Hello,

We are a small workshop that builds miniature aircraft to order, mostly for university groups and exhibitions. Several of them now ask for a very small aircraft that flies by flapping its wings and sends live colour video from its nose. Please design one for us. We expect to build five a year, by hand.

It should weigh no more than 3.5 g ready to fly, span no more than 120 mm and be no longer than 130 mm, so that it can pass through small openings and harm nobody. Allow 0.4 g of that for the camera with its video transmitter. It should fly at 5 m/s for three minutes, and the pilot must be able to steer it left, right, up and down by radio from 50 m away, watching the picture.

Our chargers and test gear are for single 3.7 V lithium cells. Mean electrical power should stay within 2.2 W. Customers will recharge it between flights, and we want to shift the balance and replace a tired cell without cutting into the structure. Connecting the cell the wrong way round must not destroy it.

It flies indoors, in dry, nearly still air at room temperature. There is no runway: it comes down on a hard floor or a table and has to survive that routinely.

This is a premium product. Price matters much less to us than weight and flying, but we can't pay for tooling that five aircraft a year would never use.

We have a well-equipped model and prototype shop with printing, laser cutting, turning, milling, wire work, sheet metal and woodwork. Local firms do our circuit boards, moulding, casting, plating and small gears, the last down to module 0.3. The usual dealers supply model-aircraft and electronic parts.

Regards

## Design

**What 3.5 g leaves**

The bought parts take most of the mass: cell 1.01 g, motor 0.45 g, two tail actuators 0.43 g and camera 0.24 g. That is 2.13 g, so structure, wings, gears and radio share under 1.4 g. There is no room for a shell, screws or landing legs.

The finished craft is specified at 3.4 g, or 0.033 N. I load each wing with 0.03 N of air and inertia force, nearly as much as the whole weight. The other hard case is a jammed wing, when the stalled motor puts 5 mN·m on the crankshaft.

**Wings, reduction and steering**

| Choice | Option | At the brief's limits | Result |
|---|---|---|---|
| Wings | One pair | At the full 120 mm span, about 37 cm²; every beat heaves the body | Rejected |
| | Two pairs in an X | 52 cm² at 100 mm span; the pairs move against each other | Chosen |
| Reduction of 25:1 | One stage | 8 teeth need a wheel of 200: 60 mm across at module 0.3 | Rejected |
| | Two stages of 5:1 | Two wheels of 12.3 mm | Chosen |
| Steering | Two small servos | About 1 g each; with motor, cell and camera that is 3.7 g | Rejected |
| | Coil and magnet on each hinge | 0.43 g for both | Chosen |

A 0.7 mm carbon rod, 90.5 mm long, is the backbone. The camera sits on its nose and the tail on its rear end. The cell hangs below it, and the gear frame crosses it just ahead of the wings.

**From 45,000 rpm to 30 beats a second**

The 4 mm coreless motor gives 0.1 mN·m at 0.33 A. Over 25:1 that is 2.5 mN·m, and I rate the crank at 2 after losses. The wings ask for at most 0.03 N × 28 mm × 4 wings × 2/5 = 1.3 mN·m at mid-stroke; I expect a peak of about 0.5, friction apart.

Module 0.3 is the finest our gear supplier cuts. Pinions of 8 teeth and wheels of 40 stand 7.2 mm apart, with profile shift to limit undercut on the pinion. At stall a crank wheel tooth carries 5 mN·m / 6 mm = 0.83 N. At its tip, on a foot 0.47 mm thick and 0.4 mm wide, this gives 0.83 × 0.675 × 6 / (0.4 × 0.47²) = 38 MPa, under acetal's yield of about 65 MPa.

The frame is a sandwich 1.1 mm thick: two laminate skins on a wooden core. Each skin runs on into the rear hinge post, so the two tubes that hold the wing pin line up by construction.

**Making four wings clap without colliding**

A crank at each end of the shaft drives a rod to its own rocker. Each rocker holds the lower spar of one side and the upper spar of the other. A 2 mm throw on a 5 mm lever gives about 47° of stroke. The lower spars pass 2 mm under the hinge, so a pair closes parallel instead of pinching at the root.

If one wing jams at mid-stroke, its rod alone carries 5 mN·m / 2 mm = 2.5 N. A 0.5 mm carbon rod on 19.7 mm centres buckles near 10 N. Within 14° of dead centre the same torque would exceed that; what gives first there has to be worked out before release, and strengthened if it would break. The rod's brass ends are loose eyes on steel pins, because the rod has to tilt in two directions.

The spars are 0.5 mm carbon. At the upper arm's mouth, 0.03 N × 21.7 mm / 0.0123 mm³ gives 53 MPa, and the tip bends about 0.8 mm. The film is 5 µm PET, which twists by its own give. Folded strips of 23 µm film join the wing roots to the body.

**A tail that centres itself**

Each flap hangs on two PET straps 0.03 mm thick with 0.8 mm free. For the elevator, 4000 × 5.4 × 0.03³ / 12 / 0.8 gives 0.061 mN·m per radian. The actuator gives 0.032 mN·m at 57 mA, falling with the cosine of the angle, so in still air it holds 0.032 × cos 27° / 0.061, or 27°. The flap's weight takes about 1° of that, and 25° is wanted. As the cell runs down, the elevator falls a degree or two short. The rudder's narrower straps take 0.045 mN·m per radian, which gives 34° against 30°. I estimate that both flaps ring at 43 to 44 Hz, between the 30 Hz beat and its double.

**Pieces and how they are made**

Five a year rules out moulds, so printed, cut and turned parts are glued together.

| Pieces | Material | Process | What it asks of the shape |
|---|---|---|---|
| Rod, spars, stiffeners, bow, hinge tubes | Carbon fibre | Bought, cut to length | Straight stock; the bow is sprung in place |
| Frame skins | Phenolic laminate | Routed | Flat, rounded inside corners |
| Actuator plates | Phenolic laminate | Laser | Flat |
| Frame and post cores | Cedar | Routed | Flat |
| Fin post, rudder, tail spar, elevator | Cedar | Laser | Flat, grain lengthwise |
| Wing, tail and hinge films | PET | Laser | Flat |
| Root strips | PET | Cut, folded warm | Rounded folds |
| Rockers, cranks, sleeves, camera mount | Resin | Printed; working bores in rockers and cranks finished after | Sleeve bores and grooves drain |
| Pinions; wheels | PA6; acetal | Turned, hobbed | Wheels lightened after hobbing |
| Crank bush, middle axle | Brass | Turned | Shoulder against the frame |
| Hinge bushes | PA6 | Turned, broached | Collar for length |
| Rod ends | Brass tube | Flattened, drilled | Floor for the rod |
| Crankshaft | Spring steel | Cut, flats ground | Flats clock the cranks |
| Hinge and link pins | Stainless steel | Bent or headed wire | One bend or one head |

**Current, radio and wires**

At full steering the craft draws 0.33 A for the motor, 2 × 0.057 A for the coils and 0.045 A for the electronics: 0.49 A. I allow 0.6 A, which is 2.2 W.

Motor, cell, coils with magnets, camera and chips are bought. The receiver works at 868 MHz and the video transmitter at 916 MHz. A 2.8 V regulator keeps the coils' chopping out of the picture. Twisted pairs run to motor and camera, and 0.05 mm wires wind along the rod to the tail. The battery plug has pins of 0.35 and 0.45 mm, so it can't be reversed, and a transistor is to block a cell wired backwards. That transistor, the regulator and the drivers aren't modelled or weighed yet.

**Assembly and service**

1. Lay up the frame round the rod on the crank bush and a drill shank, with the hinge tubes on a length of pin wire.
2. Fit motor, gears, cranks and rockers. Glue the connecting rods on a two-pin jig and hang them.
3. Build the tail on its post.
4. Fit cell, receiver and camera, then the four wings.

One dot of glue keeps the hinge pin. To change a rocker, cut that dot, free both link pins with a hot iron and cut the root strips loose; the crossed rockers come out as a pair. The cell's seam sits in a groove under tape and rubber cement, so the cell slides for balance or comes off. The crank bush and middle gear need oil every 50 flights.

**Check against the brief**

- Mass 3.5 g: to be tested. 3.4 g is specified, cedar and the cell's protection board included. That leaves only 0.1 g for the circuit parts and motor guard still to be added, so weigh each craft.
- Span 120 mm: met, 100 mm with the wings level.
- Length 130 mm: met, about 115 mm from nose aerial to elevator.
- Camera and transmitter, 0.4 g: met, about 0.3 g; both ride on the nose mount.
- 5 m/s: to be tested. Air at 15 Pa on 52 cm² needs a lift coefficient of only 0.43 to carry 3.4 g. Thrust against drag is still to be calculated.
- Three minutes: to be tested. 0.49 A uses 24 of the cell's 30 mAh, but 0.6 A would use all of it. If it falls short, the cell must grow and its extra weight be saved elsewhere.
- 3.7 V and 2.2 W: met, one cell and about 1.8 W at the motor's rated current with full steering. The cell charges through its own socket; your charger needs a lead with the keyed plug.
- Steering: to be tested. I expect about 22° of rudder and 15° of elevator at 5 m/s, less than full throw. If it turns too slowly, the coils must be stronger.
- Control and video at 50 m: to be tested. 868 MHz is licence-free in Europe and 916 MHz in America, hardly anywhere both, so one must change once you name the country. The pilot's transmitter and screen aren't part of this design.
- Balance and cell change: met, 0.3 mm of balance per millimetre of slide, though the receiver is stuck to the cell and must be peeled off first.
- Reversed cell: met at the plug, whose 0.45 mm pin can't enter the 0.40 mm hole; open for a miswired cell until the transistor is on the board.
- Floor landings: to be tested. The craft rests on its crank wheel, tail sleeve and one tailplane tip, so a gear wheel takes knocks. Whether its teeth survive isn't shown; if they don't, a light skid must reach below the wheel.
- Five a year without tooling: met with simple jigs; price not costed.

Two more weak spots remain. With all the play in the linkage, the wing tips may just touch at the clap in some builds. Those need closer-fitting eyes. Stall and overload protection also depends on controller software that still has to be written. Without it a jammed wing keeps the motor above its rated 0.33 A, and the bare can may get hot enough to burn fingers. I set its limits here; the model doesn't include the software itself. Between pulses the motor's voltage reads 1.46 V under the resting cell's at 30 beats a second. If it reads less than 1 V under for 0.2 s, the controller cuts the motor until the throttle is closed. It throttles back at 0.35 A rms. No craft goes to a customer until the software cuts a stalled motor and throttles back an overloaded one, proven on the bench with a rocker held fast and then merely braked. Even at 0.33 A the winding warms by 68 K, so a card in the box tells the customer: "Hot motor. Let it cool for five minutes before you touch it." The motor holds about 0.22 J/K and sheds at least 1.1 mW/K in still air, so by then 68 K has fallen to about 15 K. A card only warns: to harm nobody, the can still needs a guard, which the model lacks.

design.py (build123d, millimetres) builds the pieces and their assembly, and ends with product, the parts list, where each made piece names the folder of its shop programs. Its other words: bodies: what moves as one, the first standing still; joins: how the copies of a body hold; joints: a tree, each at 0 in the pose drawn; loops: pins that close a linkage; couples: gears, screws, belts and cables; cables: drawn only; order: each copy with the way it comes from, and how far; show: about six seconds of the product at work; slings: cloth or cord fast to two bodies; in_place: wound, tied or threaded where it sits; yearly: how many are made in a year; spec: the ratings, loads, sizes and flows of such a product; drives: what moves each axis; tools: tool points with their payload; balances: it walks, flies, swims or balances. Part 1 of 2:

FILE: design.py
"""A 3.4 g ornithopter with four wings in an X, a camera in the nose and a magnetic tail."""

from math import acos, atan2, cos, degrees, hypot, pi, radians, sin, tan

from build123d import *


# Airframe axes: x forward along the fuselage rod, y to the left, z up. At rest the craft lies on
# its crank wheel, its tail sleeve and the left tip of its tailplane.
REST_PITCH, REST_ROLL = 15.6, 8.6
GLUE = 0.05  # play in a glued round seat
SNUG = 0.02  # play in the glued seats that set the gears' centres
RUN = 0.05  # play in a plain bearing
CLOSE = 0.03  # play in the bearings of the middle gear and the wings
TIGHT = 0.015  # interference in the plastic wheels; it only centres them, and a spline or a flat drives
LEAD_IN = 0.1  # chamfer on the end of a pin or bush that goes in first
FILM_T = 0.005  # wing film
TOUGH_T = 0.023  # film of the root strips and the tail, which lands on the floor

# Fuselage. The root sleeve holds the rod in its upper groove and the cell's seam in its lower one; the tail sleeve forks round the fin post.
ROD_D, ROD_TAIL, ROD_NOSE = 0.7, -78, 12.5
SLEEVE_W, SLEEVE_EDGE = 1.6, 0.15
ROOT_X, ROOT_L, ROOT_FLOOR, FORK_TOP = -17.5, 16, -0.7, 1.5

# Gear frame: a sandwich strip across the rod. Places on it are measured down from the rod.
FRAME_X, FRAME_LEAN, FRAME_W = 6.1, 12.5, 3.4
FRAME_TOP, FRAME_FOOT, FOOT_R = 4.7, 19.1, 0.6
SKIN_T, CORE_T = 0.15, 0.8
FRAME_FACE = CORE_T / 2 + SKIN_T
WINDOW_W, WINDOW_L, WINDOWS = 1.9, 2.9, (7.3, 13.2)
TOP_WINDOW_AT, TOP_WINDOW_L = -2.15, 2.5
POST_X, POST_W, POST_FOOT, POST_TOP, POST_EDGE = -0.85, 1.7, -1.2, 4.9, 0.4
BRIDGE_W, POST_STEP, INSIDE_R = 1, 3.2, 0.55  # each skin runs on along the rod into the hinge post, and so spaces and squares it

# Two spur stages of 5 to 1: 45,000 rpm at the motor gives 30 wing beats a second
MODULE, PINION_TEETH, WHEEL_TEETH = 0.3, 8, 40
SHIFT, BACKLASH, PRESSURE_ANGLE = 0.5, 0.03, 20
STAGE = WHEEL_TEETH / PINION_TEETH
CENTRES = MODULE * (PINION_TEETH + WHEEL_TEETH) / 2
MOTOR_AT = 2.9
AXLE_AT, CRANK_AT = MOTOR_AT + CENTRES, MOTOR_AT + 2 * CENTRES
PINION_D = MODULE * (PINION_TEETH + 2 + 2 * SHIFT) - 0.1  # topped, to leave a land on the teeth
WHEEL_D = MODULE * (WHEEL_TEETH + 2 - 2 * SHIFT)
WHEEL_T, WHEEL_HOLES, WHEEL_HOLE_D, WHEEL_HOLE_R, WHEEL_HOLE_TURN = 0.4, 5, 3.1, 3.5, 26
CRANK_WHEEL_Y, CRANK_HUB_D = 1.0, 1.8
MIDDLE_WHEEL_Y, MIDDLE_HUB_D, MIDDLE_HUB_L = 1.8, 3.5, 0.8
MIDDLE_PINION_Y, SPLINE_D = 0.6, 2.5  # the wheel sits on the pinion's shortened teeth
MOTOR_PINION_Y, MOTOR_PINION_L = 1.5, 1.1
# Axle and bush stop on the left skin, which squares them. All plays together move a centre distance by 0.07; the teeth bear 0.085.
AXLE_SEAT, AXLE_BORE, BUSH_SEAT = 0.7, 1.0, 1.5
AXLE_D, AXLE_HEAD_D, AXLE_HEAD_T = AXLE_BORE - CLOSE, 2.8, 0.2  # the head keeps the wheel on its pinion
AXLE_L = FRAME_FACE + MIDDLE_WHEEL_Y + MIDDLE_HUB_L + RUN
BUSH_D, BUSH_L, BUSH_FLANGE_D = BUSH_SEAT - SNUG, 2 * (CRANK_WHEEL_Y - RUN), 2
BUSH_SHANK = BUSH_L / 2 + FRAME_FACE

# Motor: a 4 mm coreless pager motor; its nose and shaft set the frame's seat and the pinion's bore
MOTOR_D, MOTOR_L, MOTOR_CAP_L, MOTOR_SHAFT_D = 4, 6.2, 0.8, 0.7
MOTOR_SEAT, MOTOR_NOSE_L = 1.6, 0.5
KNURL_RIDGES, KNURL_H = 10, 0.015  # the pinion is pressed on the shaft's straight knurl until their ends are flush
MOTOR_PINION_BORE = 0.65
MOTOR_BEAD = (2.25, 2.7, 0.8)  # epoxy round the can's foot: half width, half length, height
CAPACITOR = (1.6, 1.1, 0.6)

# Cranks and connecting rods; the left pair mirrors the right one
SHAFT_D, SHAFT_FLAT = 1.0, 0.3  # flats clock the wheel and both cranks
# The lower wings swing from 20.6 degrees under level to 26.2 over it. The cranks' angle at rest sets the rods' length,
# so that the stroke with all its play lies midway between where the rockers would meet, at 26 under and 29.8 over.
CRANK_R, CRANK_ANGLE = 2, 18.5
CRANK_Y, CRANK_T, CRANK_HUB, CRANK_END = 2.9, 0.7, 2.1, 1.7
SPACER_D = 1.7
PIN_D, PIN_HEAD_D, PIN_HEAD_T = 0.5, 1.0, 0.2
BOSS_D, BOSS_H, CRANK_BOSS_H = 1.2, 0.3, 0.8
CRANK_SEAT, ROCKER_SEAT = 0.85, 1.35  # each pin bottoms in a blind seat
CRANK_EYE_ROOM, ROD_EYE_ROOM = 0.85, 1.05  # left under the pin's head for the tilted eye and the scatter of pin and seat
EYE_D, EYE_L, EYE_FLAT, EYE_AT = 0.9, 5, 1.6, 0.7
EYE_WALL, EYE_HOLE = 0.3, PIN_D + RUN  # thick tube, for a wide bearing and a floor under the rod
EYE_TAPER_END = EYE_FLAT + 1.2 * EYE_D - EYE_AT
EYE_FLOOR, DRILL_POINT = 2.2, 118  # this far from the pin's hole, where the tube is round, the rod seats on the drill's cone
# The crank eye tilts 2.5 degrees each way of the 5 that it can, and bears 2 MPa at rated torque. The rod leans 1 to 12.7 degrees on
# the rocker's pin, so the rod eye there is drilled at the mean lean; it tilts 6 of 8.5, bears 3.3 MPa, and slides a quarter as far.
# Oiled, the two wear 0.001 an hour together, and last some 2,000 flights before the rockers meet.
CRANK_EYE_LAND, ROD_EYE_LAND, ROD_EYE_SKEW = 0.5, 0.3, 6.5  # the countersinks beside each land hold its oil
CONROD_D = 0.5
EYE_SOCKET_D = CONROD_D + GLUE
EYE_SOCKET_L = EYE_L - EYE_AT - EYE_FLOOR - GLUE / 2 / tan(radians(DRILL_POINT / 2))  # at the full diameter

# Wing hinge and rockers
HINGE_Z, HINGE_D, HINGE_BEND_R, HINGE_LEG = 4.3, 0.5, 0.8, 1
HINGE_BORE = HINGE_D + CLOSE  # the wire is too fine to grind, so the bushes are broached to suit it
HINGE_TUBE_L, POST_TUBE_L = 4.5, 1.4
SPAR_X, LOWER_ANGLE, UPPER_ANGLE = 1.7, 8, 48
SPREAD = 180 - LOWER_ANGLE - UPPER_ANGLE  # between the two arms of a rocker
ARM_W, ARM_H, ARM_EDGE, ARM_TIP, LOWER_ARM, UPPER_ARM = 1.7, 1.6, 0.3, 0.25, 9.2, 6.6
LOWER_DROP, LEVER = 2, 5  # the lower spar passes under the hinge; the rod pulls this far out on it
KNUCKLE_D, KNUCKLE_L, WEB_L, WEB_TOP_R, WEB_FOOT_R, SOCKET_L = 2, 1.5, 4.2, 2.4, 6.6, 2.2
LAP_GAP, LAP_ROOM, LAP_L, LAP_OPEN = 0.08, 0.2, 2.6, 26  # the half lap is clear until the lower wings are LAP_OPEN under level
HINGE_SEAT, COLLAR_D, COLLAR_L, BUSH_GAP = 0.95, 1.2, 0.85, 0.02  # on its long bush a rocker cocks 0.75 degrees at most
HINGE_BUSH_D, HINGE_BUSH_SHANK = HINGE_SEAT - GLUE, KNUCKLE_L - BUSH_GAP
HINGE_TUBE_X, POST_TUBE_END = [SPAR_X + way * (KNUCKLE_L + COLLAR_L + RUN) for way in (1, -1)]
POST_TUBE_X = POST_TUBE_END - POST_TUBE_L

# Wings: (span, chord) from the hinge and the spar
HALF_SPAN, SWEEP, SPAR_D, STIFFENER_D = 50, 2.5, 0.5, 0.25
OUTER_STIFFENER = ((7.5, 1.7), (47.8, 18.5))
INNER_STIFFENER = ((3.4, 4.6), (14.8, 33.6))
TRAILING_EDGE = ((48.1, 18.9), (18, 33.2), (14.5, 34.1))
UPPER_ROOT, LOWER_ROOT, ROOT_CHORD = 0.8, 1.6, (6.5, 28.5)
ROOT_CUT = ((3, 4), (6.2, 2.4), (6.6, 1.1))
# A strip leads each film's root down to the sleeve. Its folds, as (y, z), leave it 0.75 or more to spare at the end of the stroke.
UPPER_FOLDS, LOWER_FOLDS = ((0.1, 2.1), (1.3, 3.2)), ((3.2, 1.2),)
UPPER_KNEE, LOWER_KNEE, FOLD_R, STRIP_LEAD = 1.3, 0.9, 0.35, 1.05
STRIP_LAP, STRIP_FOOT, STRIP_NOTCH = 2, -1.4, (6, 0.5)  # the notch, as width and top, leaves the cell's tape free

# Tail: places are measured forward from each hinge line
TAIL_X, TAIL_CHORD, TAIL_ANGLE, TAIL_HALF = -81.7, 25, 10, 29.5
FIXED_T, HINGE_GAP = 0.5, 0.4
RUDDER_T, ELEVATOR_T = 0.2, 0.15
TAIL_SPAR_W, TAIL_SPAR_TIP = 8, 1.6
ELEVATOR_W, ELEVATOR_KNEE = 9.3, (-5.8, 23)
BOW_D, BOW_RADII, BOW_TURNS = 0.3, (20, 83), (40, 18)
FIN_X, FIN_Z, RUDDER_W, BRACE_X = -77, 21.3, 8.2, -56.2
RUDDER_THROW, ELEVATOR_THROW = 30, 25
BEAD_D, BEAD_L, BEAD_Z = 2.2, 3.2, 0.55  # epoxy round the rod, the bow's nose and the brace's foot

# Hinge actuator, the same on rudder and elevator but for the width of its straps
PLATE_L, PLATE_T, FIXED_W, MOVING_W = 18, 0.15, 4.9, 6.4
CUTOUT_W, CUTOUT_L, CUTOUT_R, TONGUE_W = 2.7, 8.6, 0.6, 1.2
COIL_D, COIL_BORE, COIL_L, COIL_FRONT = 6.2, 5, 2.6, 2
MAGNET_D, MAGNET_L, MAGNET_AT, MAGNET_RING = 2, 2, 0.2, 3
STRAP_L, STRAP_T, STRAP_AT = 7, 0.03, 6.5
# In film of 4 GPa the straps give 0.045 and 0.061 mN m a radian. The rudder (0.59 g mm2) then rings at 44 Hz and the elevator (0.85) at 43,
# well clear of the wing beat and its double. The 0.7 g that the wings shake the tail by moves the elevator 2 degrees, and 1.3 at 2.5 m/s.
RUDDER_STRAP_W, ELEVATOR_STRAP_W = 2, 2.7

# Cell, its lead and the receiver
CELL_X, CELL_L, CELL_H, CELL_T = -24.9, 20.6, 12.3, 3.2
SEAM_W, SEAM_T, TAB_L, TAB_T, CELL_EDGE = 0.8, 0.3, 3.9, 1.3, 0.9
PROTECTOR = (2.8, 0.9, 9)
TERMINAL, TERMINALS_AT = (0.3, 0.6, 1.9), (3.4, 6.6)
TAPE_W, TAPE_T, TAPE_DROP = 5, 0.03, 6  # it ends under the receiver's foam
SOCKET, SOCKET_AT, SOCKET_TURN = (4.6, 2.2, 1.3), (-5.5, -14.4), 50
PLUG, PLUG_PITCH, PLUG_PIN_L = (2.2, 1.6, 1.2), 1, 2.2
PLUS_PIN_D, MINUS_PIN_D = 0.35, 0.45  # the thicker pin can't enter the plus socket, which keys the plug
PLUG_LEG_AT, PLUG_LEG_L, PLUG_BEND_R, LEG_PLAY = 0.5, 0.6, 0.4, 0.15  # the pins' legs go through the board
TONGUE_OF_BOARD, BOARD_INSIDE_R = 2.6, 0.5  # the plug stands on it
RX_X, RX_Z, RX_TURN = -13.5, -7.3, 26
PAD_T, PAD_MARGIN = 1, 0.15  # foam tape under the board, cut back round the radio chip
PLUG_PAD = (4, 1.8)  # red foam tape under the tongue, which keeps the plug's legs off the pouch
RELIEF_D, RELIEF_BORE, RELIEF_L, RELIEF_X, RELIEF_Z = 0.7, 0.3, 3.5, -23.4, -10.5  # holds the trailing aerial
RX_BOARD, BOARD_CORNER = (6.8, 6.4, 0.4), 0.4
DRIVER_STRIP = 0.9
CHIP, CHIP_AT = (3, 3, 0.75), (-1.05, -0.3)
RADIO, RADIO_AT = (3, 3, 0.85), (-1.05, -0.8)  # under the board
RX_PADS = {"motor": ((2.8, -1.4), (2.8, -0.65)), "camera": ((2.8, -2.55), (1.9, -2.6)), "rudder": ((-2.87, 2.56), (-2.87, 3.56)),
           "elevator": ((2.7, 3.56), (2.7, 2.56)), "aerial": ((2.8, 3.5), (0.45, 3.5))}  # the aerial's pads lie under the board

# Camera and transmitter
MOUNT_X, MOUNT_L, MOUNT_W, MOUNT_TOP, MOUNT_FOOT = 10.1, 7.2, 2, 1.1, -1.7
TX_TILT, CAMERA_TILT = 9, 21
TX_BOARD, TX_OVERHANG = (11, 3.8, 0.4), 0.8
AERIAL_SOLDER = (1.3, 0.7, 0.7)
RESONATOR, RESONATOR_AT = (3, 3, 1.1), 0
TX_PADS = {"camera": ((-4.85, -1.2), (-4.85, 1.2), (-4.85, 0)), "aerial": ((4, -1.3),)}  # plus, minus, video
CAMERA_BOARD, CAMERA_HEAD, LENS_D, LENS_L = (7.2, 3.6, 0.4), (2.6, 2.6, 2.6), 1.8, 1.5
CAMERA_CHIP, CAMERA_CHIPS_AT = (2.2, 2.6, 0.6), (1.9, 5.2)
CAMERA_PASSIVE, CAMERA_PASSIVES_AT, CAMERA_PASSIVE_PITCH = (0.5, 1, 0.5), (3.55, 6.75), 1.8
CAMERA_SIDE_PART, CAMERA_SIDE_PARTS_AT = (1.1, 0.6, 0.6), (0.8, 2.3, 6.4)
CRYSTAL, CRYSTAL_AT = (2, 0.6, 1.6), 4.4
AERIAL_D, AERIAL_FOOT, AERIAL_KNEE_R, AERIAL_RISE, AERIAL_STEM, AERIAL_R, AERIAL_TURN = 0.2, 0.8, 0.4, 78, 5.5, 11, 42

LOW = (Align.CENTER, Align.CENTER, Align.MIN)
HIGH = (Align.CENTER, Align.CENTER, Align.MAX)


# ---------------------------------------------------------------- where things lie on the airframe
def polar(r, angle):
    return r * cos(radians(angle)), r * sin(radians(angle))


def point(place, x=0, y=0, z=0):
    return (place * Pos(x, y, z)).position


def along(start, end, side=(0, 1, 0)):
    """A place at start whose z points to end, and whose x lies toward side."""
    z = (Vector(end) - Vector(start)).normalized()
    return Plane(start, x_dir=Vector(side) - z * Vector(side).dot(z), z_dir=z).location


FRAME = Pos(FRAME_X, 0, 0) * Rot(0, FRAME_LEAN, 0) * Rot(-90, 0, 0)  # y down the strip, z to the left
FORWARD = Rot(0, 90, 0)  # z along the fuselage
UPRIGHT = Rot(90, 0, 0)  # y up, z to the right
FLIP = Rot(180, 0, 0)

CRANK_PHASE = -CRANK_ANGLE - FRAME_LEAN
MIDDLE_PHASE = 90 + 180 / PINION_TEETH - STAGE * (CRANK_PHASE + 90)  # a gap faces each tooth
MOTOR_PHASE = 90 + 180 / PINION_TEETH - STAGE * (MIDDLE_PHASE + 90)
CRANK = FRAME * Pos(0, CRANK_AT) * Rot(0, 0, CRANK_PHASE)
MIDDLE = FRAME * Pos(0, AXLE_AT) * Rot(0, 0, MIDDLE_PHASE)
ROTOR = FRAME * Pos(0, MOTOR_AT) * Rot(0, 0, MOTOR_PHASE)
MOTOR = FRAME * Pos(0, MOTOR_AT, -FRAME_FACE)

SIDES = (-1, 1)  # right, left
CRANKS = {-1: CRANK * FLIP * Pos(0, 0, CRANK_Y), 1: CRANK * Pos(0, 0, CRANK_Y)}
HINGE = Pos(SPAR_X, 0, HINGE_Z)
ROCKERS = {s: HINGE * Rot(0, 0, 90 - 90 * s) * Plane((0, 0, 0), (0, *polar(1, LOWER_ANGLE)), (1, 0, 0)).location for s in SIDES}
LOWER_EYE = {s: point(CRANKS[s], CRANK_R, 0, CRANK_T + CRANK_BOSS_H + CRANK_EYE_ROOM / 2) for s in SIDES}
UPPER_EYE = {s: point(ROCKERS[s], LEVER, -LOWER_DROP, -s * (ARM_W / 2 + BOSS_H + ROD_EYE_ROOM / 2)) for s in SIDES}
EYE_CENTRES = round((UPPER_EYE[1] - LOWER_EYE[1]).length, 2)
CONROD_L = round(EYE_CENTRES - 2 * EYE_FLOOR, 2)


def wing(side, upper, lift=0.0):
    """A wing's place: x along its spar, y aft; lift is toward the other wing of its pair."""
    y, z = polar(1, UPPER_ANGLE if upper else LOWER_ANGLE)
    height = -lift if upper else lift - LOWER_DROP
    return HINGE * Plane((0, 0, 0), (0, side * y, z), (0, -z, side * y)).location * Pos(0, 0, side * height)


WINGS = [(side, upper) for upper in (True, False) for side in SIDES]
FILM_LIFT = SPAR_D / 2 + FILM_T / 2  # the films lie on the faces that clap together


def stiffener_place(side, upper, ends):
    place = wing(side, upper, SPAR_D / 2 - STIFFENER_D / 2)
    return place * along((*ends[0], 0), (*ends[1], 0), (0, 0, 1))


def spar_place(side, upper):
    """The spar leaves the end of its arm, swept back a little."""
    return wing(side, upper) * Pos(UPPER_ARM if upper else LOWER_ARM) * Rot(0, 0, SWEEP) * Pos(-SOCKET_L) * FORWARD


def strip_place(side):
    return Pos(ROOT_X) * Rot(0, 0, 90 - 90 * side)


TAIL = Pos(TAIL_X, 0, ROD_D / 2 + TOUGH_T + TAIL_CHORD * sin(radians(TAIL_ANGLE))) * Rot(0, TAIL_ANGLE, 0)
RUDDER = Pos(FIN_X, -FIXED_T / 2, FIN_Z) * UPRIGHT  # an actuator's z = 0 is the face of the wood
ELEVATOR = TAIL * Pos(0, 0, FIXED_T)
ACTUATORS = (RUDDER, ELEVATOR)
POST_REAR, POST_FRONT, FIN_TOP = FIN_X + HINGE_GAP, FIN_X + FIXED_W, FIN_Z + PLATE_L / 2
POST_SLOT = ((POST_REAR - TAIL_X) / cos(radians(TAIL_ANGLE)) - 0.1, (POST_FRONT - TAIL_X) / cos(radians(TAIL_ANGLE)) + 0.1)
BRACE_Y = (FIXED_T - BOW_D) / 2
BRACE_ENDS = Vector(BRACE_X, BRACE_Y, ROD_D / 2 + 0.08), Vector(POST_FRONT + 0.13, BRACE_Y, FIN_TOP - 0.3)
RIB_L = TAIL_CHORD - BOW_D - TAIL_SPAR_W
RIB = TAIL * Pos(TAIL_SPAR_W, -(FIXED_T + BOW_D) / 2, BOW_D / 2) * FORWARD
BOW = TAIL * Pos(0, 0, BOW_D / 2)
FIN_FILM = Pos(0, FIXED_T / 2 + TOUGH_T) * UPRIGHT

CELL = Pos(CELL_X, 0, ROOT_FLOOR)  # origin at its upper rear corner
RX_PAD = Pos(RX_X, -CELL_T / 2, RX_Z) * UPRIGHT * Rot(0, 0, RX_TURN)
RX = RX_PAD * Pos(0, 0, PAD_T)
RELIEF = Pos(RELIEF_X, -CELL_T / 2 - RELIEF_D / 2, RELIEF_Z) * FORWARD
PLUG_PLACE = RX * Pos(0, -RX_BOARD[1] / 2, RX_BOARD[2])
PLUG_PINS = ((PLUG_PITCH / 2, PLUS_PIN_D), (-PLUG_PITCH / 2, MINUS_PIN_D))
PLUG_HOLES = [((x, -RX_BOARD[1] / 2 - PLUG_LEG_AT), d + LEG_PLAY) for x, d in PLUG_PINS]
TX = Pos(MOUNT_X, 0, MOUNT_TOP) * Rot(0, TX_TILT, 0) * Pos(TX_BOARD[0] / 2 - TX_OVERHANG)
CAMERA = Pos(MOUNT_X, 0, MOUNT_FOOT) * Rot(0, CAMERA_TILT, 0)
LENS = Pos(MOUNT_X, 0, MOUNT_TOP) * Rot(0, TX_TILT, 0) * Pos(MOUNT_L, 0, -CAMERA_HEAD[0] / 2) * FORWARD

TILTED = Rot(0, -REST_PITCH, 0) * Rot(-REST_ROLL, 0, 0)
UP = point(TILTED.inverse(), z=1)
SOCKET_PLACE = Pos(*SOCKET_AT) * Rot(0, 0, SOCKET_TURN)
REST = Pos(0, 0, WHEEL_D / 2 * hypot(UP.X, UP.Z) - point(TILTED * CRANK, z=CRANK_WHEEL_Y + WHEEL_T).Z) * TILTED


# ---------------------------------------------------------------- stock cut to length
def rod(d, length, bore=0.0):
    with BuildPart() as part:
        with BuildSketch():
            Circle(d / 2)
            if bore:
                Circle(bore / 2, mode=Mode.SUBTRACT)
        extrude(amount=length)
    return part.part


def span_of(ends):
    return round((Vector(ends[1]) - Vector(ends[0])).length, 1)


def bow_length():
    return round(2 * sum(radius * radians(turn) for radius, turn in zip(BOW_RADII, BOW_TURNS)), 1)


# Pultruded carbon, as diameter, length and bore
CARBON = {
    "Fuselage rod": (ROD_D, ROD_NOSE - ROD_TAIL), "Connecting rod": (CONROD_D, CONROD_L),
    "Upper spar": (SPAR_D, HALF_SPAN - UPPER_ARM + SOCKET_L), "Lower spar": (SPAR_D, HALF_SPAN - LOWER_ARM + SOCKET_L),
    "Outer stiffener": (STIFFENER_D, span_of(OUTER_STIFFENER)), "Inner stiffener": (STIFFENER_D, span_of(INNER_STIFFENER)),
    "Tail rib": (BOW_D, RIB_L), "Fin brace": (BOW_D, span_of(BRACE_ENDS)), "Tail bow": (BOW_D, bow_length()),
    "Hinge tube": (CORE_T, HINGE_TUBE_L, HINGE_D + GLUE), "Post tube": (CORE_T, POST_TUBE_L, HINGE_D + GLUE),
}


def make_fuselage_rod():
    return rod(*CARBON["Fuselage rod"])


def make_hinge_tube():
    return rod(*CARBON["Hinge tube"])


def make_post_tube():
    return rod(*CARBON["Post tube"])


def make_upper_spar():
    return rod(*CARBON["Upper spar"])


def make_lower_spar():
    return rod(*CARBON["Lower spar"])


def make_outer_stiffener():
    return rod(*CARBON["Outer stiffener"])


def make_inner_stiffener():
    return rod(*CARBON["Inner stiffener"])


def make_connecting_rod():
    return rod(*CARBON["Connecting rod"])


def make_tail_rib():
    return rod(*CARBON["Tail rib"])


def make_fin_brace():
    return rod(*CARBON["Fin brace"])


# ---------------------------------------------------------------- sleeves on the fuselage rod
def make_root_sleeve():
    """Flat sides for the wings' root strips; below, a groove for the cell's seam and two lands for its shoulders."""
    with BuildPart() as sleeve:
        with BuildSketch(Plane.YZ) as section:
            with Locations((0, ROD_D / 2)):
                Rectangle(SLEEVE_W, ROD_D / 2 - ROOT_FLOOR + SEAM_W, align=(Align.CENTER, Align.MAX))
            fillet(section.vertices().group_by(Axis.Y)[-1], SLEEVE_EDGE)
            with Locations((0, ROD_D / 2)):
                SlotCenterToCenter(ROD_D, ROD_D + GLUE, rotation=90, mode=Mode.SUBTRACT)
            with Locations((0, ROOT_FLOOR)):
                Rectangle(SEAM_T + GLUE, SEAM_W, align=(Align.CENTER, Align.MAX), mode=Mode.SUBTRACT)
        extrude(amount=ROOT_L / 2, both=True)
    return sleeve.part


def make_tail_sleeve():
    """The fin post stands on the rod between its two cheeks."""
    with BuildPart() as sleeve:
        with BuildSketch(Plane.YZ):
            Circle(SLEEVE_W / 2)
            Rectangle(SLEEVE_W, FORK_TOP, align=(Align.CENTER, Align.MIN))
            Circle((ROD_D + GLUE) / 2, mode=Mode.SUBTRACT)
            Rectangle(FIXED_T + GLUE, FORK_TOP, align=(Align.CENTER, Align.MIN), mode=Mode.SUBTRACT)
        extrude(amount=POST_FRONT - ROD_TAIL)
        chamfer(sleeve.edges().filter_by(Axis.X).group_by(Axis.Z)[-1], LEAD_IN)
    return sleeve.part


# ---------------------------------------------------------------- gear frame and hinge post
def level(height):
    """The two ends of a line across the strip, parallel to the rod at that height."""
    lean = radians(FRAME_LEAN)
    return [(x, -(height + x * sin(lean)) / cos(lean)) for x in (-FRAME_W / 2, FRAME_W / 2)]


def on_frame(x, z):
    """A place on the airframe, in the strip's own axes."""
    return tuple(point(FRAME.inverse(), x, 0, z))[:2]


def corners_at(sketch, places):
    return [sketch.vertices().sort_by_distance(Vector(place))[0] for place in places]


def post_corners(foot, top):
    """The hinge post from the side; its head is stepped back for the rear rocker's bush."""
    rear, front = POST_X - POST_W / 2, POST_X + POST_W / 2
    return [(rear, foot), (front, foot), (front, POST_STEP), (POST_TUBE_END, POST_STEP), (POST_TUBE_END, top), (rear, top)]


FRAME_BORES = ((MOTOR_AT, MOTOR_SEAT), (AXLE_AT, AXLE_SEAT), (CRANK_AT, BUSH_SEAT))


def frame_strip(top):
    """The strip from that height down to its foot, with the windows and bores below the rod."""
    with BuildSketch() as strip:
        Polygon(*level(top), (FRAME_W / 2, FRAME_FOOT), (-FRAME_W / 2, FRAME_FOOT), align=None)
        fillet(strip.vertices().group_by(Axis.Y)[-1], FOOT_R)
        with Locations(*[(0, at) for at in WINDOWS]):
            SlotOverall(WINDOW_L, WINDOW_W, rotation=90, mode=Mode.SUBTRACT)
        for at, d in FRAME_BORES:
            with Locations((0, at)):
                Circle(d / 2, mode=Mode.SUBTRACT)
    return strip.sketch


def make_frame_skin():
    strip, post = frame_strip(FRAME_TOP), [on_frame(*corner) for corner in post_corners(POST_FOOT, POST_TOP)][::-1]
    bridge = [level(-BRIDGE_W / 2)[0], *[on_frame(POST_X + POST_W / 2, side * BRIDGE_W / 2) for side in SIDES], level(BRIDGE_W / 2)[0]]
    with BuildPart() as skin:
        with BuildSketch() as outline:
            add(strip)
            Polygon(*bridge, align=None)
            Polygon(*post, align=None)
            fillet(corners_at(outline, [*bridge, post[2]]), INSIDE_R)
            fillet(corners_at(outline, post[:2]), POST_EDGE)
            with Locations((0, TOP_WINDOW_AT)):
                SlotOverall(TOP_WINDOW_L, WINDOW_W, rotation=90, mode=Mode.SUBTRACT)
        extrude(amount=SKIN_T)
    return skin.part


def make_lower_core():
    strip = frame_strip(-ROD_D / 2)
    with BuildPart() as core:
        extrude(strip, amount=CORE_T)
    return core.part


def make_upper_core():
    with BuildPart() as core:
        with BuildSketch():
            Polygon(*level(HINGE_Z - CORE_T / 2), *level(ROD_D / 2)[::-1], align=None)
            with Locations((0, TOP_WINDOW_AT)):
                SlotOverall(TOP_WINDOW_L, WINDOW_W, rotation=90, mode=Mode.SUBTRACT)
        extrude(amount=CORE_T)
    return core.part


def make_post_core():
    with BuildPart() as core:
        with BuildSketch() as outline:
            Polygon(*post_corners(ROD_D / 2, HINGE_Z - CORE_T / 2), align=None)
            fillet(corners_at(outline, [(POST_TUBE_END, POST_STEP)]), INSIDE_R)
        extrude(amount=CORE_T)
    return core.part


def make_hinge_bush():
    with BuildPart() as bush:
        Cylinder(HINGE_BUSH_D / 2, HINGE_BUSH_SHANK, align=LOW)
        chamfer(bush.edges().sort_by(Axis.Z)[0], LEAD_IN / 2)
        with Locations((0, 0, HINGE_BUSH_SHANK)):
            Cylinder(COLLAR_D / 2, COLLAR_L, align=LOW)
        Hole(HINGE_BORE / 2)
    return bush.part


HINGE_PIN_L = HINGE_TUBE_X + HINGE_TUBE_L - POST_TUBE_X


def make_hinge_pin():
    with BuildPart() as pin:
        with BuildLine(Plane.XZ):
            Line((0, 0), (HINGE_PIN_L, 0))
            JernArc((HINGE_PIN_L, 0), (1, 0), HINGE_BEND_R, -90)
            Line((HINGE_PIN_L + HINGE_BEND_R, -HINGE_BEND_R), (HINGE_PIN_L + HINGE_BEND_R, -HINGE_BEND_R - HINGE_LEG))
        with BuildSketch(Plane.YZ):
            Circle(HINGE_D / 2)
        sweep()
        chamfer(pin.faces().filter_by(GeomType.PLANE).edges(), LEAD_IN)
    return pin.part


# ---------------------------------------------------------------- gear train
def gear_outline(teeth, shift, tip_d):
    """Involute teeth, the first on +x; inside the base circle the flanks are radial."""
    angle, pitch_r, tip_r = radians(PRESSURE_ANGLE), MODULE * teeth / 2, tip_d / 2
    base_r, root_r = pitch_r * cos(angle), pitch_r + MODULE * (shift - 1.25)
    thickness = MODULE * (pi / 2 + 2 * shift * tan(angle)) - BACKLASH

    def half(r):
        roll = acos(base_r / r)
        return degrees(thickness / 2 / pitch_r + tan(angle) - angle - tan(roll) + roll)

    flank, foot, step = (base_r, (base_r + tip_r) / 2, tip_r), half(base_r), 360 / teeth
    with BuildSketch() as outline:
        with BuildLine():
            for at in (k * step for k in range(teeth)):
                for side in SIDES:
                    Line(polar(root_r, at + side * foot), polar(base_r, at + side * foot))
                    ThreePointArc(*[polar(r, at + side * half(r)) for r in flank])
                CenterArc((0, 0), tip_r, at - half(tip_r), 2 * half(tip_r))
                CenterArc((0, 0), root_r, at + foot, step - 2 * foot)
        make_face()
    return outline.sketch


def shaft_section(play=0.0):
    """The crankshaft's section where it has its flat, which faces +x."""
    with BuildSketch() as section:
        Circle((SHAFT_D + play) / 2)
        with Locations((SHAFT_FLAT + play / 2, 0)):
            Rectangle(SHAFT_D, 2 * SHAFT_D, align=(Align.MIN, Align.CENTER), mode=Mode.SUBTRACT)
    return section.sketch


def spline_section():
    return scale(gear_outline(PINION_TEETH, SHIFT, SPLINE_D), 1 - TIGHT / SPLINE_D)


def wheel(hub_d, hub_l, bore):
    teeth = gear_outline(WHEEL_TEETH, -SHIFT, WHEEL_D)
    with BuildPart() as part:
        extrude(teeth, amount=WHEEL_T)
        Cylinder(hub_d / 2, hub_l, align=LOW)
        with PolarLocations(WHEEL_HOLE_R, WHEEL_HOLES, WHEEL_HOLE_TURN):
            Hole(WHEEL_HOLE_D / 2)
        extrude(bore, amount=hub_l, mode=Mode.SUBTRACT)
    return part.part


CRANK_HUB_L = CRANK_Y - CRANK_WHEEL_Y
MIDDLE_PINION_FACE = MIDDLE_WHEEL_Y - MIDDLE_PINION_Y


def make_crank_wheel():
    return wheel(CRANK_HUB_D, CRANK_HUB_L, shaft_section(-TIGHT))


def make_middle_wheel():
    return wheel(MIDDLE_HUB_D, MIDDLE_HUB_L, spline_section())


def make_middle_pinion():
    teeth = gear_outline(PINION_TEETH, SHIFT, PINION_D)
    with BuildPart() as pinion:
        Cylinder(PINION_D, MIDDLE_PINION_FACE, align=LOW)
        Cylinder(SPLINE_D / 2, MIDDLE_PINION_FACE + MIDDLE_HUB_L, align=LOW)
        extrude(teeth, amount=MIDDLE_PINION_FACE + MIDDLE_HUB_L, mode=Mode.INTERSECT)
        Hole(AXLE_BORE / 2)
    return pinion.part


def make_motor_pinion():
    teeth = gear_outline(PINION_TEETH, SHIFT, PINION_D)
    with BuildPart() as pinion:
        extrude(teeth, amount=MOTOR_PINION_L)
        Hole(MOTOR_PINION_BORE / 2)
    return pinion.part


def make_middle_axle():
    """Its shoulder sets the gear's end float and shuts the glue out of the bearing."""
    with BuildPart() as axle:
        Cylinder((AXLE_SEAT - SNUG) / 2, 2 * FRAME_FACE, align=LOW)
        chamfer(axle.edges().sort_by(Axis.Z)[0], LEAD_IN)
        with Locations((0, 0, AXLE_L)):
            Cylinder(AXLE_D / 2, AXLE_L - 2 * FRAME_FACE, align=HIGH)
            Cylinder(AXLE_HEAD_D / 2, AXLE_HEAD_T, align=LOW)
    return axle.part


def make_crank_bush():
    with BuildPart() as bush:
        Cylinder(BUSH_D / 2, BUSH_SHANK, align=LOW)
        chamfer(bush.edges().sort_by(Axis.Z)[0], LEAD_IN)
        with Locations((0, 0, BUSH_SHANK)):
            Cylinder(BUSH_FLANGE_D / 2, BUSH_L - BUSH_SHANK, align=LOW)
        Hole((SHAFT_D + RUN) / 2)
    return bush.part


def make_crank_spacer():
    return rod(SPACER_D, CRANK_HUB_L, SHAFT_D + GLUE)


SHAFT_END = CRANK_Y + CRANK_T


def make_crankshaft():
    with BuildPart() as shaft:
        Cylinder(SHAFT_D / 2, 2 * SHAFT_END)
        with Locations((SHAFT_FLAT, 0, CRANK_WHEEL_Y)):
            Box(SHAFT_D, SHAFT_D, SHAFT_END, align=(Align.MIN, Align.CENTER, Align.MIN), mode=Mode.SUBTRACT)
        with Locations((SHAFT_FLAT, 0, -CRANK_Y)):
            Box(SHAFT_D, SHAFT_D, SHAFT_END, align=(Align.MIN, Align.CENTER, Align.MAX), mode=Mode.SUBTRACT)
    return shaft.part


# ---------------------------------------------------------------- linkage
def make_crank():
    bore = shaft_section(GLUE)
    with BuildPart() as crank:
        with BuildSketch():
            with Locations((CRANK_R / 2, 0)):
                SlotCenterToCenter(CRANK_R, CRANK_END)
            Circle(CRANK_HUB / 2)
        extrude(amount=CRANK_T)
        extrude(bore, amount=CRANK_T, mode=Mode.SUBTRACT)
        with Locations((CRANK_R, 0, CRANK_T + CRANK_BOSS_H)):
            Cylinder(CRANK_END / 2, CRANK_BOSS_H, align=HIGH)
            Hole((PIN_D + GLUE) / 2, CRANK_SEAT)
    return crank.part


def link_pin(length):
    with BuildPart() as pin:
        Cylinder(PIN_HEAD_D / 2, PIN_HEAD_T, align=LOW)
        Cylinder(PIN_D / 2, length, align=HIGH)
        chamfer(pin.edges().sort_by(Axis.Z)[0], LEAD_IN / 2)
    return pin.part


CRANK_PIN_L, ROCKER_PIN_L = CRANK_EYE_ROOM + CRANK_SEAT, ROD_EYE_ROOM + ROCKER_SEAT


def make_crank_pin():
    return link_pin(CRANK_PIN_L)


def make_rocker_pin():
    return link_pin(ROCKER_PIN_L)


def eye(land, skew):
    """Brass tube, pressed flat and drilled for its pin. The bore closes in the taper; above that it is drilled out for the rod."""
    flat_w, bore = pi * (EYE_D - EYE_WALL) / 2 + EYE_WALL, EYE_D - 2 * EYE_WALL
    flat_end, taper_end = Plane.XY.offset(EYE_FLAT - EYE_AT), Plane.XY.offset(EYE_TAPER_END)
    with BuildPart() as part:
        with BuildSketch(flat_end):
            SlotOverall(flat_w, 2 * EYE_WALL, rotation=90)
        with BuildSketch(taper_end):
            Circle(EYE_D / 2)
        loft()
        with BuildSketch(flat_end):
            SlotOverall(pi * bore / 2, SNUG, rotation=90)
        with BuildSketch(taper_end):
            Circle(bore / 2)
        loft(mode=Mode.SUBTRACT)
        with BuildSketch(flat_end):
            SlotOverall(flat_w, 2 * EYE_WALL, rotation=90)
        extrude(amount=-EYE_FLAT)
        with BuildSketch(taper_end):
            Circle(EYE_D / 2)
            Circle(bore / 2, mode=Mode.SUBTRACT)
        extrude(amount=EYE_L - EYE_AT - EYE_TAPER_END)
        with Locations((0, 0, EYE_L - EYE_AT)):
            CounterSinkHole(EYE_SOCKET_D / 2, (EYE_SOCKET_D + LEAD_IN) / 2, EYE_SOCKET_L, 90)
        with Locations((0, 0, EYE_L - EYE_AT - EYE_SOCKET_L)):
            Cone(0, EYE_SOCKET_D / 2, EYE_SOCKET_D / 2 / tan(radians(DRILL_POINT / 2)), align=HIGH, mode=Mode.SUBTRACT)
        with Locations(*[Rot(0, side * 90 - skew, 0) * Pos(0, 0, land / 2 + EYE_WALL) for side in SIDES]):
            CounterSinkHole(EYE_HOLE / 2, EYE_HOLE / 2 + EYE_WALL, land + EYE_WALL, 90)
    return part.part


def make_crank_eye():
    return eye(CRANK_EYE_LAND, 0)


def make_rod_eye():
    return eye(ROD_EYE_LAND, ROD_EYE_SKEW)


ARMS = ((Plane((0, -LOWER_DROP, 0), (0, 0, 1), (1, 0, 0)), LOWER_ARM), (Plane((0, 0, 0), (0, 0, 1), (*polar(1, SPREAD), 0)), UPPER_ARM))


def socket_mouths(side):
    return [plane.offset(length).location * Rot(0, -side * SWEEP, 0) for plane, length in ARMS]


def pin_mouth(side):
    """The top of the boss on the lower arm's rear face."""
    return Plane((LEVER, -LOWER_DROP, -side * (ARM_W / 2 + BOSS_H)), z_dir=(0, 0, -side)).location


def rocker(side):
    """Holds one side's lower spar and the other side's upper spar; the two rockers cross with a half lap."""
    outward = (Align.MIN, Align.CENTER)
    with BuildPart() as part:
        with BuildSketch():
            with Locations((0, -LOWER_DROP / 2)):
                SlotCenterToCenter(LOWER_DROP, ARM_H, rotation=90)
            with Locations((0, -LOWER_DROP)):
                Rectangle(WEB_L, ARM_H, align=outward)
            Rectangle(WEB_L, ARM_H, rotation=SPREAD, align=outward)
            Circle(KNUCKLE_D / 2)
        extrude(amount=KNUCKLE_L)
        Cone(WEB_FOOT_R, WEB_TOP_R, KNUCKLE_L, align=LOW, mode=Mode.INTERSECT)
        for plane, length in ARMS:
            with BuildSketch(plane):
                RectangleRounded(ARM_W, ARM_H, ARM_EDGE)
            extrude(amount=length)
            chamfer(part.faces().sort_by_distance(plane.offset(length).origin)[0].edges(), ARM_TIP)
        with BuildSketch(Plane.XY.offset(LAP_GAP)):
            Circle(KNUCKLE_D / 2 + LAP_ROOM)
            with Locations((0, -LOWER_DROP)):
                Rectangle(2 * LAP_L, 2 * LOWER_DROP)
            Rectangle(UPPER_ARM, ARM_H, rotation=180 - SPREAD + 2 * LAP_OPEN, align=outward)
        extrude(amount=-ARM_W, mode=Mode.SUBTRACT)
        Hole(HINGE_SEAT / 2)
        with Locations(pin_mouth(side)):
            Cylinder(BOSS_D / 2, ARM_W / 2, align=HIGH)
            Hole((PIN_D + GLUE) / 2, ROCKER_SEAT)
        with Locations(*socket_mouths(side)):
            Hole((SPAR_D + GLUE) / 2, SOCKET_L)
    return part.part


def make_right_rocker():
    return rocker(-1)


def make_left_rocker():
    return rocker(1)


# ---------------------------------------------------------------- wings
def wing_film(arm, root):
    """The corner at the root is cut back round the rocker's arm, the rod's eye and the post."""
    start, tip_back = arm + 0.2, (HALF_SPAN - arm) * tan(radians(SWEEP))
    with BuildPart() as film:
        with BuildSketch(Plane.XY.offset(-FILM_T / 2)):
            Polygon((start, -SPAR_D), (HALF_SPAN, tip_back - SPAR_D), *TRAILING_EDGE, (root, ROOT_CHORD[1]), (root, ROOT_CHORD[0]),
                    *ROOT_CUT, (start, ROOT_CUT[-1][1]), align=None)
        extrude(amount=FILM_T)
    return film.part


def make_upper_film():
    return wing_film(UPPER_ARM, UPPER_ROOT)


def make_lower_film():
    return wing_film(LOWER_ARM, LOWER_ROOT)


def ribbon(corners, radii, thickness):
    """The section of a film whose middle runs through these corners, as (y, z)."""
    with BuildSketch(Plane.YZ) as section:
        with BuildLine():
            FilletPolyline(*corners, radius=radii)
        trace(line_width=thickness)
    return section.sketch


def strip_folds(upper):
    """A left root strip, from its foot on the sleeve to its lap under the film; the lower one's foot lies on the upper one's."""
    root, knee, folds = (UPPER_ROOT, UPPER_KNEE, UPPER_FOLDS) if upper else (LOWER_ROOT, LOWER_KNEE, LOWER_FOLDS)
    place, leg_y = wing(1, upper, FILM_LIFT) * Pos(0, 0, -(FILM_T + TOUGH_T) / 2), SLEEVE_W / 2 + TOUGH_T * (0.5 if upper else 1.5)
    lap = [tuple(point(place, span))[1:] for span in (root - STRIP_LEAD, root + STRIP_LAP)]
    return [(leg_y, STRIP_FOOT), (leg_y, knee), *folds, *lap], [FOLD_R] * (len(folds) + 2)


def root_strip(upper):
    section, (notch_w, notch_top) = ribbon(*strip_folds(upper), TOUGH_T), STRIP_NOTCH
    with BuildPart() as strip:
        extrude(section, amount=ROOT_L / 2, both=True)
        with Locations((0, 0, notch_top)):
            Box(notch_w, 2 * SLEEVE_W, notch_top - STRIP_FOOT, align=HIGH, mode=Mode.SUBTRACT)
    return strip.part


def make_upper_root_strip():
    return root_strip(True)


def make_lower_root_strip():
    return root_strip(False)


# ---------------------------------------------------------------- tail
def bow_line(inset=0.0):
    """The tailplane's leading edge from tip to tip, or a line that far inside it."""
    with BuildLine() as line:
        for side in SIDES:
            start, heading = Vector(TAIL_CHORD - BOW_D / 2 - inset, 0), Vector(0, side)
            for radius, turn in zip(BOW_RADII, BOW_TURNS):
                arc = JernArc(start, heading, radius - inset, side * turn)
                start, heading = arc @ 1, arc % 1
    return Wire(line.edges())


def bow_area(inset):
    line = bow_line(inset)
    return Face(Wire([*line.edges(), Edge.make_line(line @ 0, line @ 1)]))


def make_tail_bow():
    """A straight rod, sprung round the spar's tips and held there by the film."""
    line = bow_line()
    with BuildPart() as bow:
        with BuildSketch(Plane(line @ 0, z_dir=line % 0)):
            Circle(BOW_D / 2)
        sweep(path=line)
    return bow.part


def coil_notch():
    with BuildSketch() as notch:
        Rectangle(2 * COIL_FRONT, COIL_D + GLUE)
    return notch.sketch


def flap_cutout():
    with BuildSketch() as cutout:
        RectangleRounded(2 * CUTOUT_W, CUTOUT_L, CUTOUT_R)
    return cutout.sketch


def make_tail_spar():
    inside, notch = bow_area(BOW_D / 2), coil_notch()
    with BuildPart() as spar:
        with BuildSketch():
            with BuildLine():
                ThreePointArc((TAIL_SPAR_TIP, -TAIL_HALF), (TAIL_SPAR_W, 0), (TAIL_SPAR_TIP, TAIL_HALF))
                Polyline((TAIL_SPAR_TIP, TAIL_HALF), (HINGE_GAP, TAIL_HALF), (HINGE_GAP, -TAIL_HALF), (TAIL_SPAR_TIP, -TAIL_HALF))
            make_face()
            add(inside, mode=Mode.INTERSECT)
            add(notch, mode=Mode.SUBTRACT)
            with Locations((POST_SLOT[0], 0)):
                Rectangle(TAIL_SPAR_W, FIXED_T + GLUE, align=(Align.MIN, Align.CENTER), mode=Mode.SUBTRACT)
        extrude(amount=FIXED_T)
    return spar.part


def make_tail_film():
    inside = bow_area(-BOW_D / 2)
    with BuildPart() as film:
        with BuildSketch():
            add(inside)
            with Locations((COIL_FRONT + 0.5, 0)):
                Rectangle(TAIL_CHORD, 3 * TAIL_HALF, align=(Align.MAX, Align.CENTER), mode=Mode.SUBTRACT)
            with Locations((POST_SLOT[1], 0)):
                Rectangle(TAIL_CHORD, FIXED_T + GLUE, align=(Align.MAX, Align.CENTER), mode=Mode.SUBTRACT)
        extrude(amount=-TOUGH_T)
    return film.part

def make_elevator():
    cutout, (knee_x, knee_y) = flap_cutout(), ELEVATOR_KNEE
    with BuildPart() as elevator:
        with BuildSketch():
            with BuildLine():
                edge = ThreePointArc((knee_x, -knee_y), (-ELEVATOR_W, 0), (knee_x, knee_y))
                TangentArc(edge @ 1, (-HINGE_GAP, TAIL_HALF), tangent=edge % 1)
                TangentArc(edge @ 0, (-HINGE_GAP, -TAIL_HALF), tangent=-(edge % 0))
                Line((-HINGE_GAP, -TAIL_HALF), (-HINGE_GAP, TAIL_HALF))
            make_face()
            add(cutout, mode=Mode.SUBTRACT)
        extrude(amount=-ELEVATOR_T, dir=(0, 0, 1))
    return elevator.part


def under_tail(x):
    """The height of the tailplane's underside."""
    return point(TAIL).Z - (x - TAIL_X) * tan(radians(TAIL_ANGLE))


def make_fin_post():
    """Its heel fills the sleeve's fork and carries the tailplane's spar, which sets the incidence."""
    notch = coil_notch()
    corners = [(ROD_TAIL, ROD_D / 2), (POST_FRONT, ROD_D / 2), (POST_FRONT, FIN_TOP), (POST_REAR, FIN_TOP),
               *[(x, under_tail(x)) for x in (POST_REAR, ROD_TAIL)]]
    with BuildPart() as post:
        with BuildSketch():
            Polygon(*[(x - FIN_X, z - FIN_Z) for x, z in corners], align=None)
            add(notch, mode=Mode.SUBTRACT)
        extrude(amount=-FIXED_T)
    return post.part


def make_rudder():
    cutout = flap_cutout()
    with BuildPart() as rudder:
        with BuildSketch():
            with Locations((-HINGE_GAP, 0)):
                Rectangle(RUDDER_W - HINGE_GAP, PLATE_L, align=(Align.MAX, Align.CENTER))
            add(cutout, mode=Mode.SUBTRACT)
        extrude(amount=-RUDDER_T)
    return rudder.part


def make_fin_film():
    (foot, top), lap = BRACE_ENDS, 1
    over_tail = lambda x: under_tail(x) + FIXED_T + 0.1
    with BuildPart() as film:
        with BuildSketch():
            Polygon((POST_FRONT - lap, over_tail(POST_FRONT - lap)), (foot.X, over_tail(foot.X)), (top.X + BOW_D / 2, top.Z), (POST_FRONT - lap, top.Z), align=None)
        extrude(amount=TOUGH_T)
    return film.part


def make_tail_bead():
    with BuildPart() as bead:
        with Locations(Pos(BRACE_X, 0, BEAD_Z) * FORWARD):
            Cylinder(BEAD_D / 2, BEAD_L)
        fillet(bead.edges().filter_by(GeomType.CIRCLE), 0.4 * BEAD_D)
        with Locations(Pos(BRACE_X) * FORWARD):
            Cylinder((ROD_D + GLUE) / 2, 2 * BEAD_L, mode=Mode.SUBTRACT)
        with Locations(TAIL * Pos(TAIL_CHORD + GLUE / 2, 0, BOW_D / 2)):
            Box(BEAD_L, 2 * BEAD_D, BOW_D + 2 * GLUE, align=(Align.MAX, Align.CENTER, Align.CENTER), mode=Mode.SUBTRACT)
        with Locations(along(*BRACE_ENDS) * Pos(0, 0, -BOW_D)):
            Cylinder((BOW_D + GLUE) / 2, BEAD_L, align=LOW, mode=Mode.SUBTRACT)
    return bead.part


def make_fixed_plate():
    notch = coil_notch()
    with BuildPart() as plate:
        with BuildSketch():
            with Locations((HINGE_GAP, 0)):
                Rectangle(FIXED_W - HINGE_GAP, PLATE_L, align=(Align.MIN, Align.CENTER))
            add(notch, mode=Mode.SUBTRACT)
        extrude(amount=PLATE_T)
    return plate.part


def make_moving_plate():
    """Its tongue reaches into the coil and carries the magnet on the hinge line."""
    cutout = flap_cutout()
    with BuildPart() as plate:
        with BuildSketch():
            with Locations((-HINGE_GAP, 0)):
                Rectangle(MOVING_W - HINGE_GAP, PLATE_L, align=(Align.MAX, Align.CENTER))
            add(cutout, mode=Mode.SUBTRACT)
            Rectangle(CUTOUT_W, TONGUE_W, align=(Align.MAX, Align.CENTER))
            with Locations((MAGNET_AT, 0)):
                Circle(MAGNET_RING / 2)
                Circle((MAGNET_D + GLUE) / 2, mode=Mode.SUBTRACT)
        extrude(amount=PLATE_T)
    return plate.part


def hinge_film(strap_w):
    """Two springy straps across the hinge line, which centre the flap, and a bar that keeps them in line."""
    with BuildPart() as film:
        with BuildSketch():
            Rectangle(STRAP_L, 2 * STRAP_AT + strap_w)
            with Locations((COIL_FRONT + 0.3, 0)):
                Rectangle(STRAP_L, 2 * STRAP_AT - strap_w, align=(Align.MAX, Align.CENTER), mode=Mode.SUBTRACT)
        extrude(amount=STRAP_T)
    return film.part


def make_rudder_hinge_film():
    return hinge_film(RUDDER_STRAP_W)


def make_hinge_film():
    return hinge_film(ELEVATOR_STRAP_W)


def make_coil():
    with BuildPart() as coil:
        Cylinder(COIL_D / 2, COIL_L, align=HIGH)
        Hole(COIL_BORE / 2)
        fillet(coil.edges().filter_by(GeomType.CIRCLE), 0.2)
    return coil.part


def make_magnet():
    with BuildPart() as magnet:
        Cylinder(MAGNET_D / 2, MAGNET_L)
        fillet(magnet.edges().filter_by(GeomType.CIRCLE), 0.1)
    return magnet.part


# ---------------------------------------------------------------- motor
def make_motor_can():
    with BuildPart() as can:
        Cylinder(MOTOR_D / 2, MOTOR_L, align=HIGH)
        fillet(can.edges().group_by(Axis.Z)[-1], 0.25)
        Cylinder((MOTOR_SEAT - SNUG) / 2, MOTOR_NOSE_L, align=LOW)
        Hole((MOTOR_SHAFT_D + RUN) / 2)
    return can.part


def make_motor_cap():
    with BuildPart() as cap:
        Cylinder(MOTOR_D / 2, MOTOR_CAP_L, align=HIGH)
        fillet(cap.edges().group_by(Axis.Z)[0], 0.4)
        with Locations((0, -0.7, -MOTOR_CAP_L + 0.25)):
            Sphere(0.7, arc_size2=0)  # solder over the brush tags
    return cap.part


def make_motor_shaft():
    ridges = [polar(MOTOR_SHAFT_D / 2 + KNURL_H * (-1) ** k, 180 * k / KNURL_RIDGES) for k in range(2 * KNURL_RIDGES)]
    with BuildPart() as shaft:
        with Locations((0, 0, MOTOR_PINION_Y + MOTOR_PINION_L)):
            Cylinder(MOTOR_SHAFT_D / 2, MOTOR_PINION_Y + MOTOR_PINION_L + FRAME_FACE + MOTOR_L - RUN, align=HIGH)
        chamfer(shaft.edges().group_by(Axis.Z)[-1], LEAD_IN)
        with BuildSketch(Plane.XY.offset(MOTOR_PINION_Y)):
            Polygon(*ridges, align=None)
        extrude(amount=MOTOR_PINION_L - 2 * LEAD_IN)
    return shaft.part


def make_motor_bead():
    across, lengthwise, height = MOTOR_BEAD
    with BuildPart() as bead:
        with BuildSketch():
            Ellipse(across, lengthwise)
        with BuildSketch(Plane.XY.offset(-height)):
            Circle(MOTOR_D / 2 + 2 * GLUE)
        loft()
        Hole((MOTOR_D + GLUE) / 2)
    return bead.part


def make_motor_capacitor():
    with BuildPart() as capacitor:
        Box(*CAPACITOR, align=HIGH)
        fillet(capacitor.edges(), 0.08)
    return capacitor.part


# ---------------------------------------------------------------- cell and receiver
def make_cell():
    """A foil pouch with a sealed seam round it."""
    with BuildPart() as cell:
        with Locations((SEAM_W / 2, 0, -CELL_H / 2)):
            Box(CELL_L - TAB_L - SEAM_W / 2, CELL_T, CELL_H - 2 * SEAM_W, align=(Align.MIN, Align.CENTER, Align.CENTER))
        fillet(cell.edges(), CELL_EDGE)
        Box(CELL_L - TAB_L, SEAM_T, CELL_H, align=(Align.MIN, Align.CENTER, Align.MAX))
    return cell.part


def make_cell_protector():
    with BuildPart() as protector:
        with Locations((CELL_L, 0, -CELL_H / 2)):
            Box(*PROTECTOR, align=(Align.MAX, Align.CENTER, Align.CENTER))
    return protector.part


def make_cell_tabs():
    protector = make_cell_protector()
    with BuildPart() as tabs:
        with Locations((CELL_L - TAB_L, 0, 0)):
            Box(TAB_L, TAB_T, CELL_H, align=(Align.MIN, Align.CENTER, Align.MAX))
        fillet(tabs.edges().filter_by(Axis.Z).group_by(Axis.X)[-1], 0.15)
        add(protector, mode=Mode.SUBTRACT)
    return tabs.part


def make_cell_terminal():
    with BuildPart() as terminal:
        Box(*TERMINAL, align=(Align.MIN, Align.CENTER, Align.CENTER))
        fillet(terminal.edges().filter_by(Axis.Z).group_by(Axis.X)[-1], 0.2)
    return terminal.part


def tape_folds():
    """The tape's corners and their radii: taut over the sleeve's two edges and the cell's two shoulders."""
    edge, edge_r = Vector(SLEEVE_W / 2 - SLEEVE_EDGE, ROD_D / 2 - SLEEVE_EDGE), SLEEVE_EDGE + TAPE_T / 2
    shoulder, shoulder_r = Vector(CELL_T / 2 - CELL_EDGE, ROOT_FLOOR - SEAM_W - CELL_EDGE), CELL_EDGE + TAPE_T / 2
    reach = shoulder - edge
    slope = atan2(reach.Y, reach.X) + acos((edge_r - shoulder_r) / reach.length)
    half = [(edge.X + edge_r * tan(pi / 4 - slope / 2), edge.Y + edge_r), (shoulder.X + shoulder_r, shoulder.Y + shoulder_r * tan(slope / 2)),
            (shoulder.X + shoulder_r, -TAPE_DROP)]
    return [*[(-y, z) for y, z in half[::-1]], *half], [shoulder_r, edge_r, edge_r, shoulder_r]


def make_cell_tape():
    """Goes over the root sleeve and down both faces of the cell."""
    section = ribbon(*tape_folds(), TAPE_T)
    with BuildPart() as tape:
        extrude(section, amount=TAPE_W / 2, both=True)
    return tape.part


def make_battery_socket():
    with BuildPart() as socket:
        Box(*SOCKET, align=LOW)
        chamfer(socket.edges().filter_by(Axis.X), 0.15)
        for across, d in PLUG_PINS:
            with Locations(Plane((-SOCKET[0] / 2, across, SOCKET[2] / 2), z_dir=(-1, 0, 0))):
                CounterSinkHole((d + RUN) / 2, d / 2 + LEAD_IN, PLUG_PIN_L + 0.2, 90)
    return socket.part


def plug_pin(across, d):
    """Rises through the board and turns outward inside the plug's body."""
    with BuildPart() as pin:
        with BuildLine(Plane.YZ.offset(across)) as path:
            FilletPolyline((-PLUG_LEG_AT, -PLUG_LEG_L), (-PLUG_LEG_AT, PLUG[2] / 2), (-PLUG[1] - PLUG_PIN_L, PLUG[2] / 2), radius=PLUG_BEND_R)
        with BuildSketch(Plane((across, -PLUG_LEG_AT, -PLUG_LEG_L))):
            Circle(d / 2)
        sweep(path=path.line)
        chamfer(pin.faces().filter_by(GeomType.PLANE).edges(), 0.08)
    return pin.part


def make_plug_pin():
    return plug_pin(*PLUG_PINS[0])


def make_plug_key_pin():
    return plug_pin(*PLUG_PINS[1])


def make_plug_body():
    pins = [plug_pin(*pin) for pin in PLUG_PINS]
    with BuildPart() as body:
        Box(*PLUG, align=(Align.CENTER, Align.MAX, Align.MIN))
        chamfer(body.edges().filter_by(Axis.Y), 0.15)
        add(pins, mode=Mode.SUBTRACT)
    return body.part


def package(size):
    with BuildPart() as part:
        Box(*size, align=LOW)
        chamfer(part.edges().group_by(Axis.Z)[-1], 0.08)
    return part.part


def receiver_outline():
    with BuildSketch() as outline:
        with Locations((0, DRIVER_STRIP / 2)):
            RectangleRounded(RX_BOARD[0], RX_BOARD[1] + DRIVER_STRIP, BOARD_CORNER)
    return outline.sketch


def make_receiver_board():
    body, edge_y = receiver_outline(), -RX_BOARD[1] / 2
    with BuildPart() as board:
        with BuildSketch() as outline:
            add(body)
            with Locations((0, edge_y)):
                Rectangle(TONGUE_OF_BOARD, PLUG[1], align=(Align.CENTER, Align.MAX))
            fillet(corners_at(outline, [(side * TONGUE_OF_BOARD / 2, edge_y) for side in SIDES]), BOARD_INSIDE_R)
            fillet(outline.vertices().group_by(Axis.Y)[0], BOARD_CORNER)
        extrude(amount=RX_BOARD[2])
        for at, d in PLUG_HOLES:
            with Locations(at):
                Hole(d / 2)
    return board.part


def make_receiver_pad():
    outline = receiver_outline()
    with BuildPart() as pad:
        with BuildSketch():
            add(outline)
            with Locations((RADIO_AT[0] + RADIO[0] / 2 + PAD_MARGIN, RADIO_AT[1])):
                Rectangle(RX_BOARD[0], RADIO[1] + 2 * PAD_MARGIN, align=(Align.MAX, Align.CENTER), mode=Mode.SUBTRACT)
        extrude(amount=PAD_T)
    return pad.part
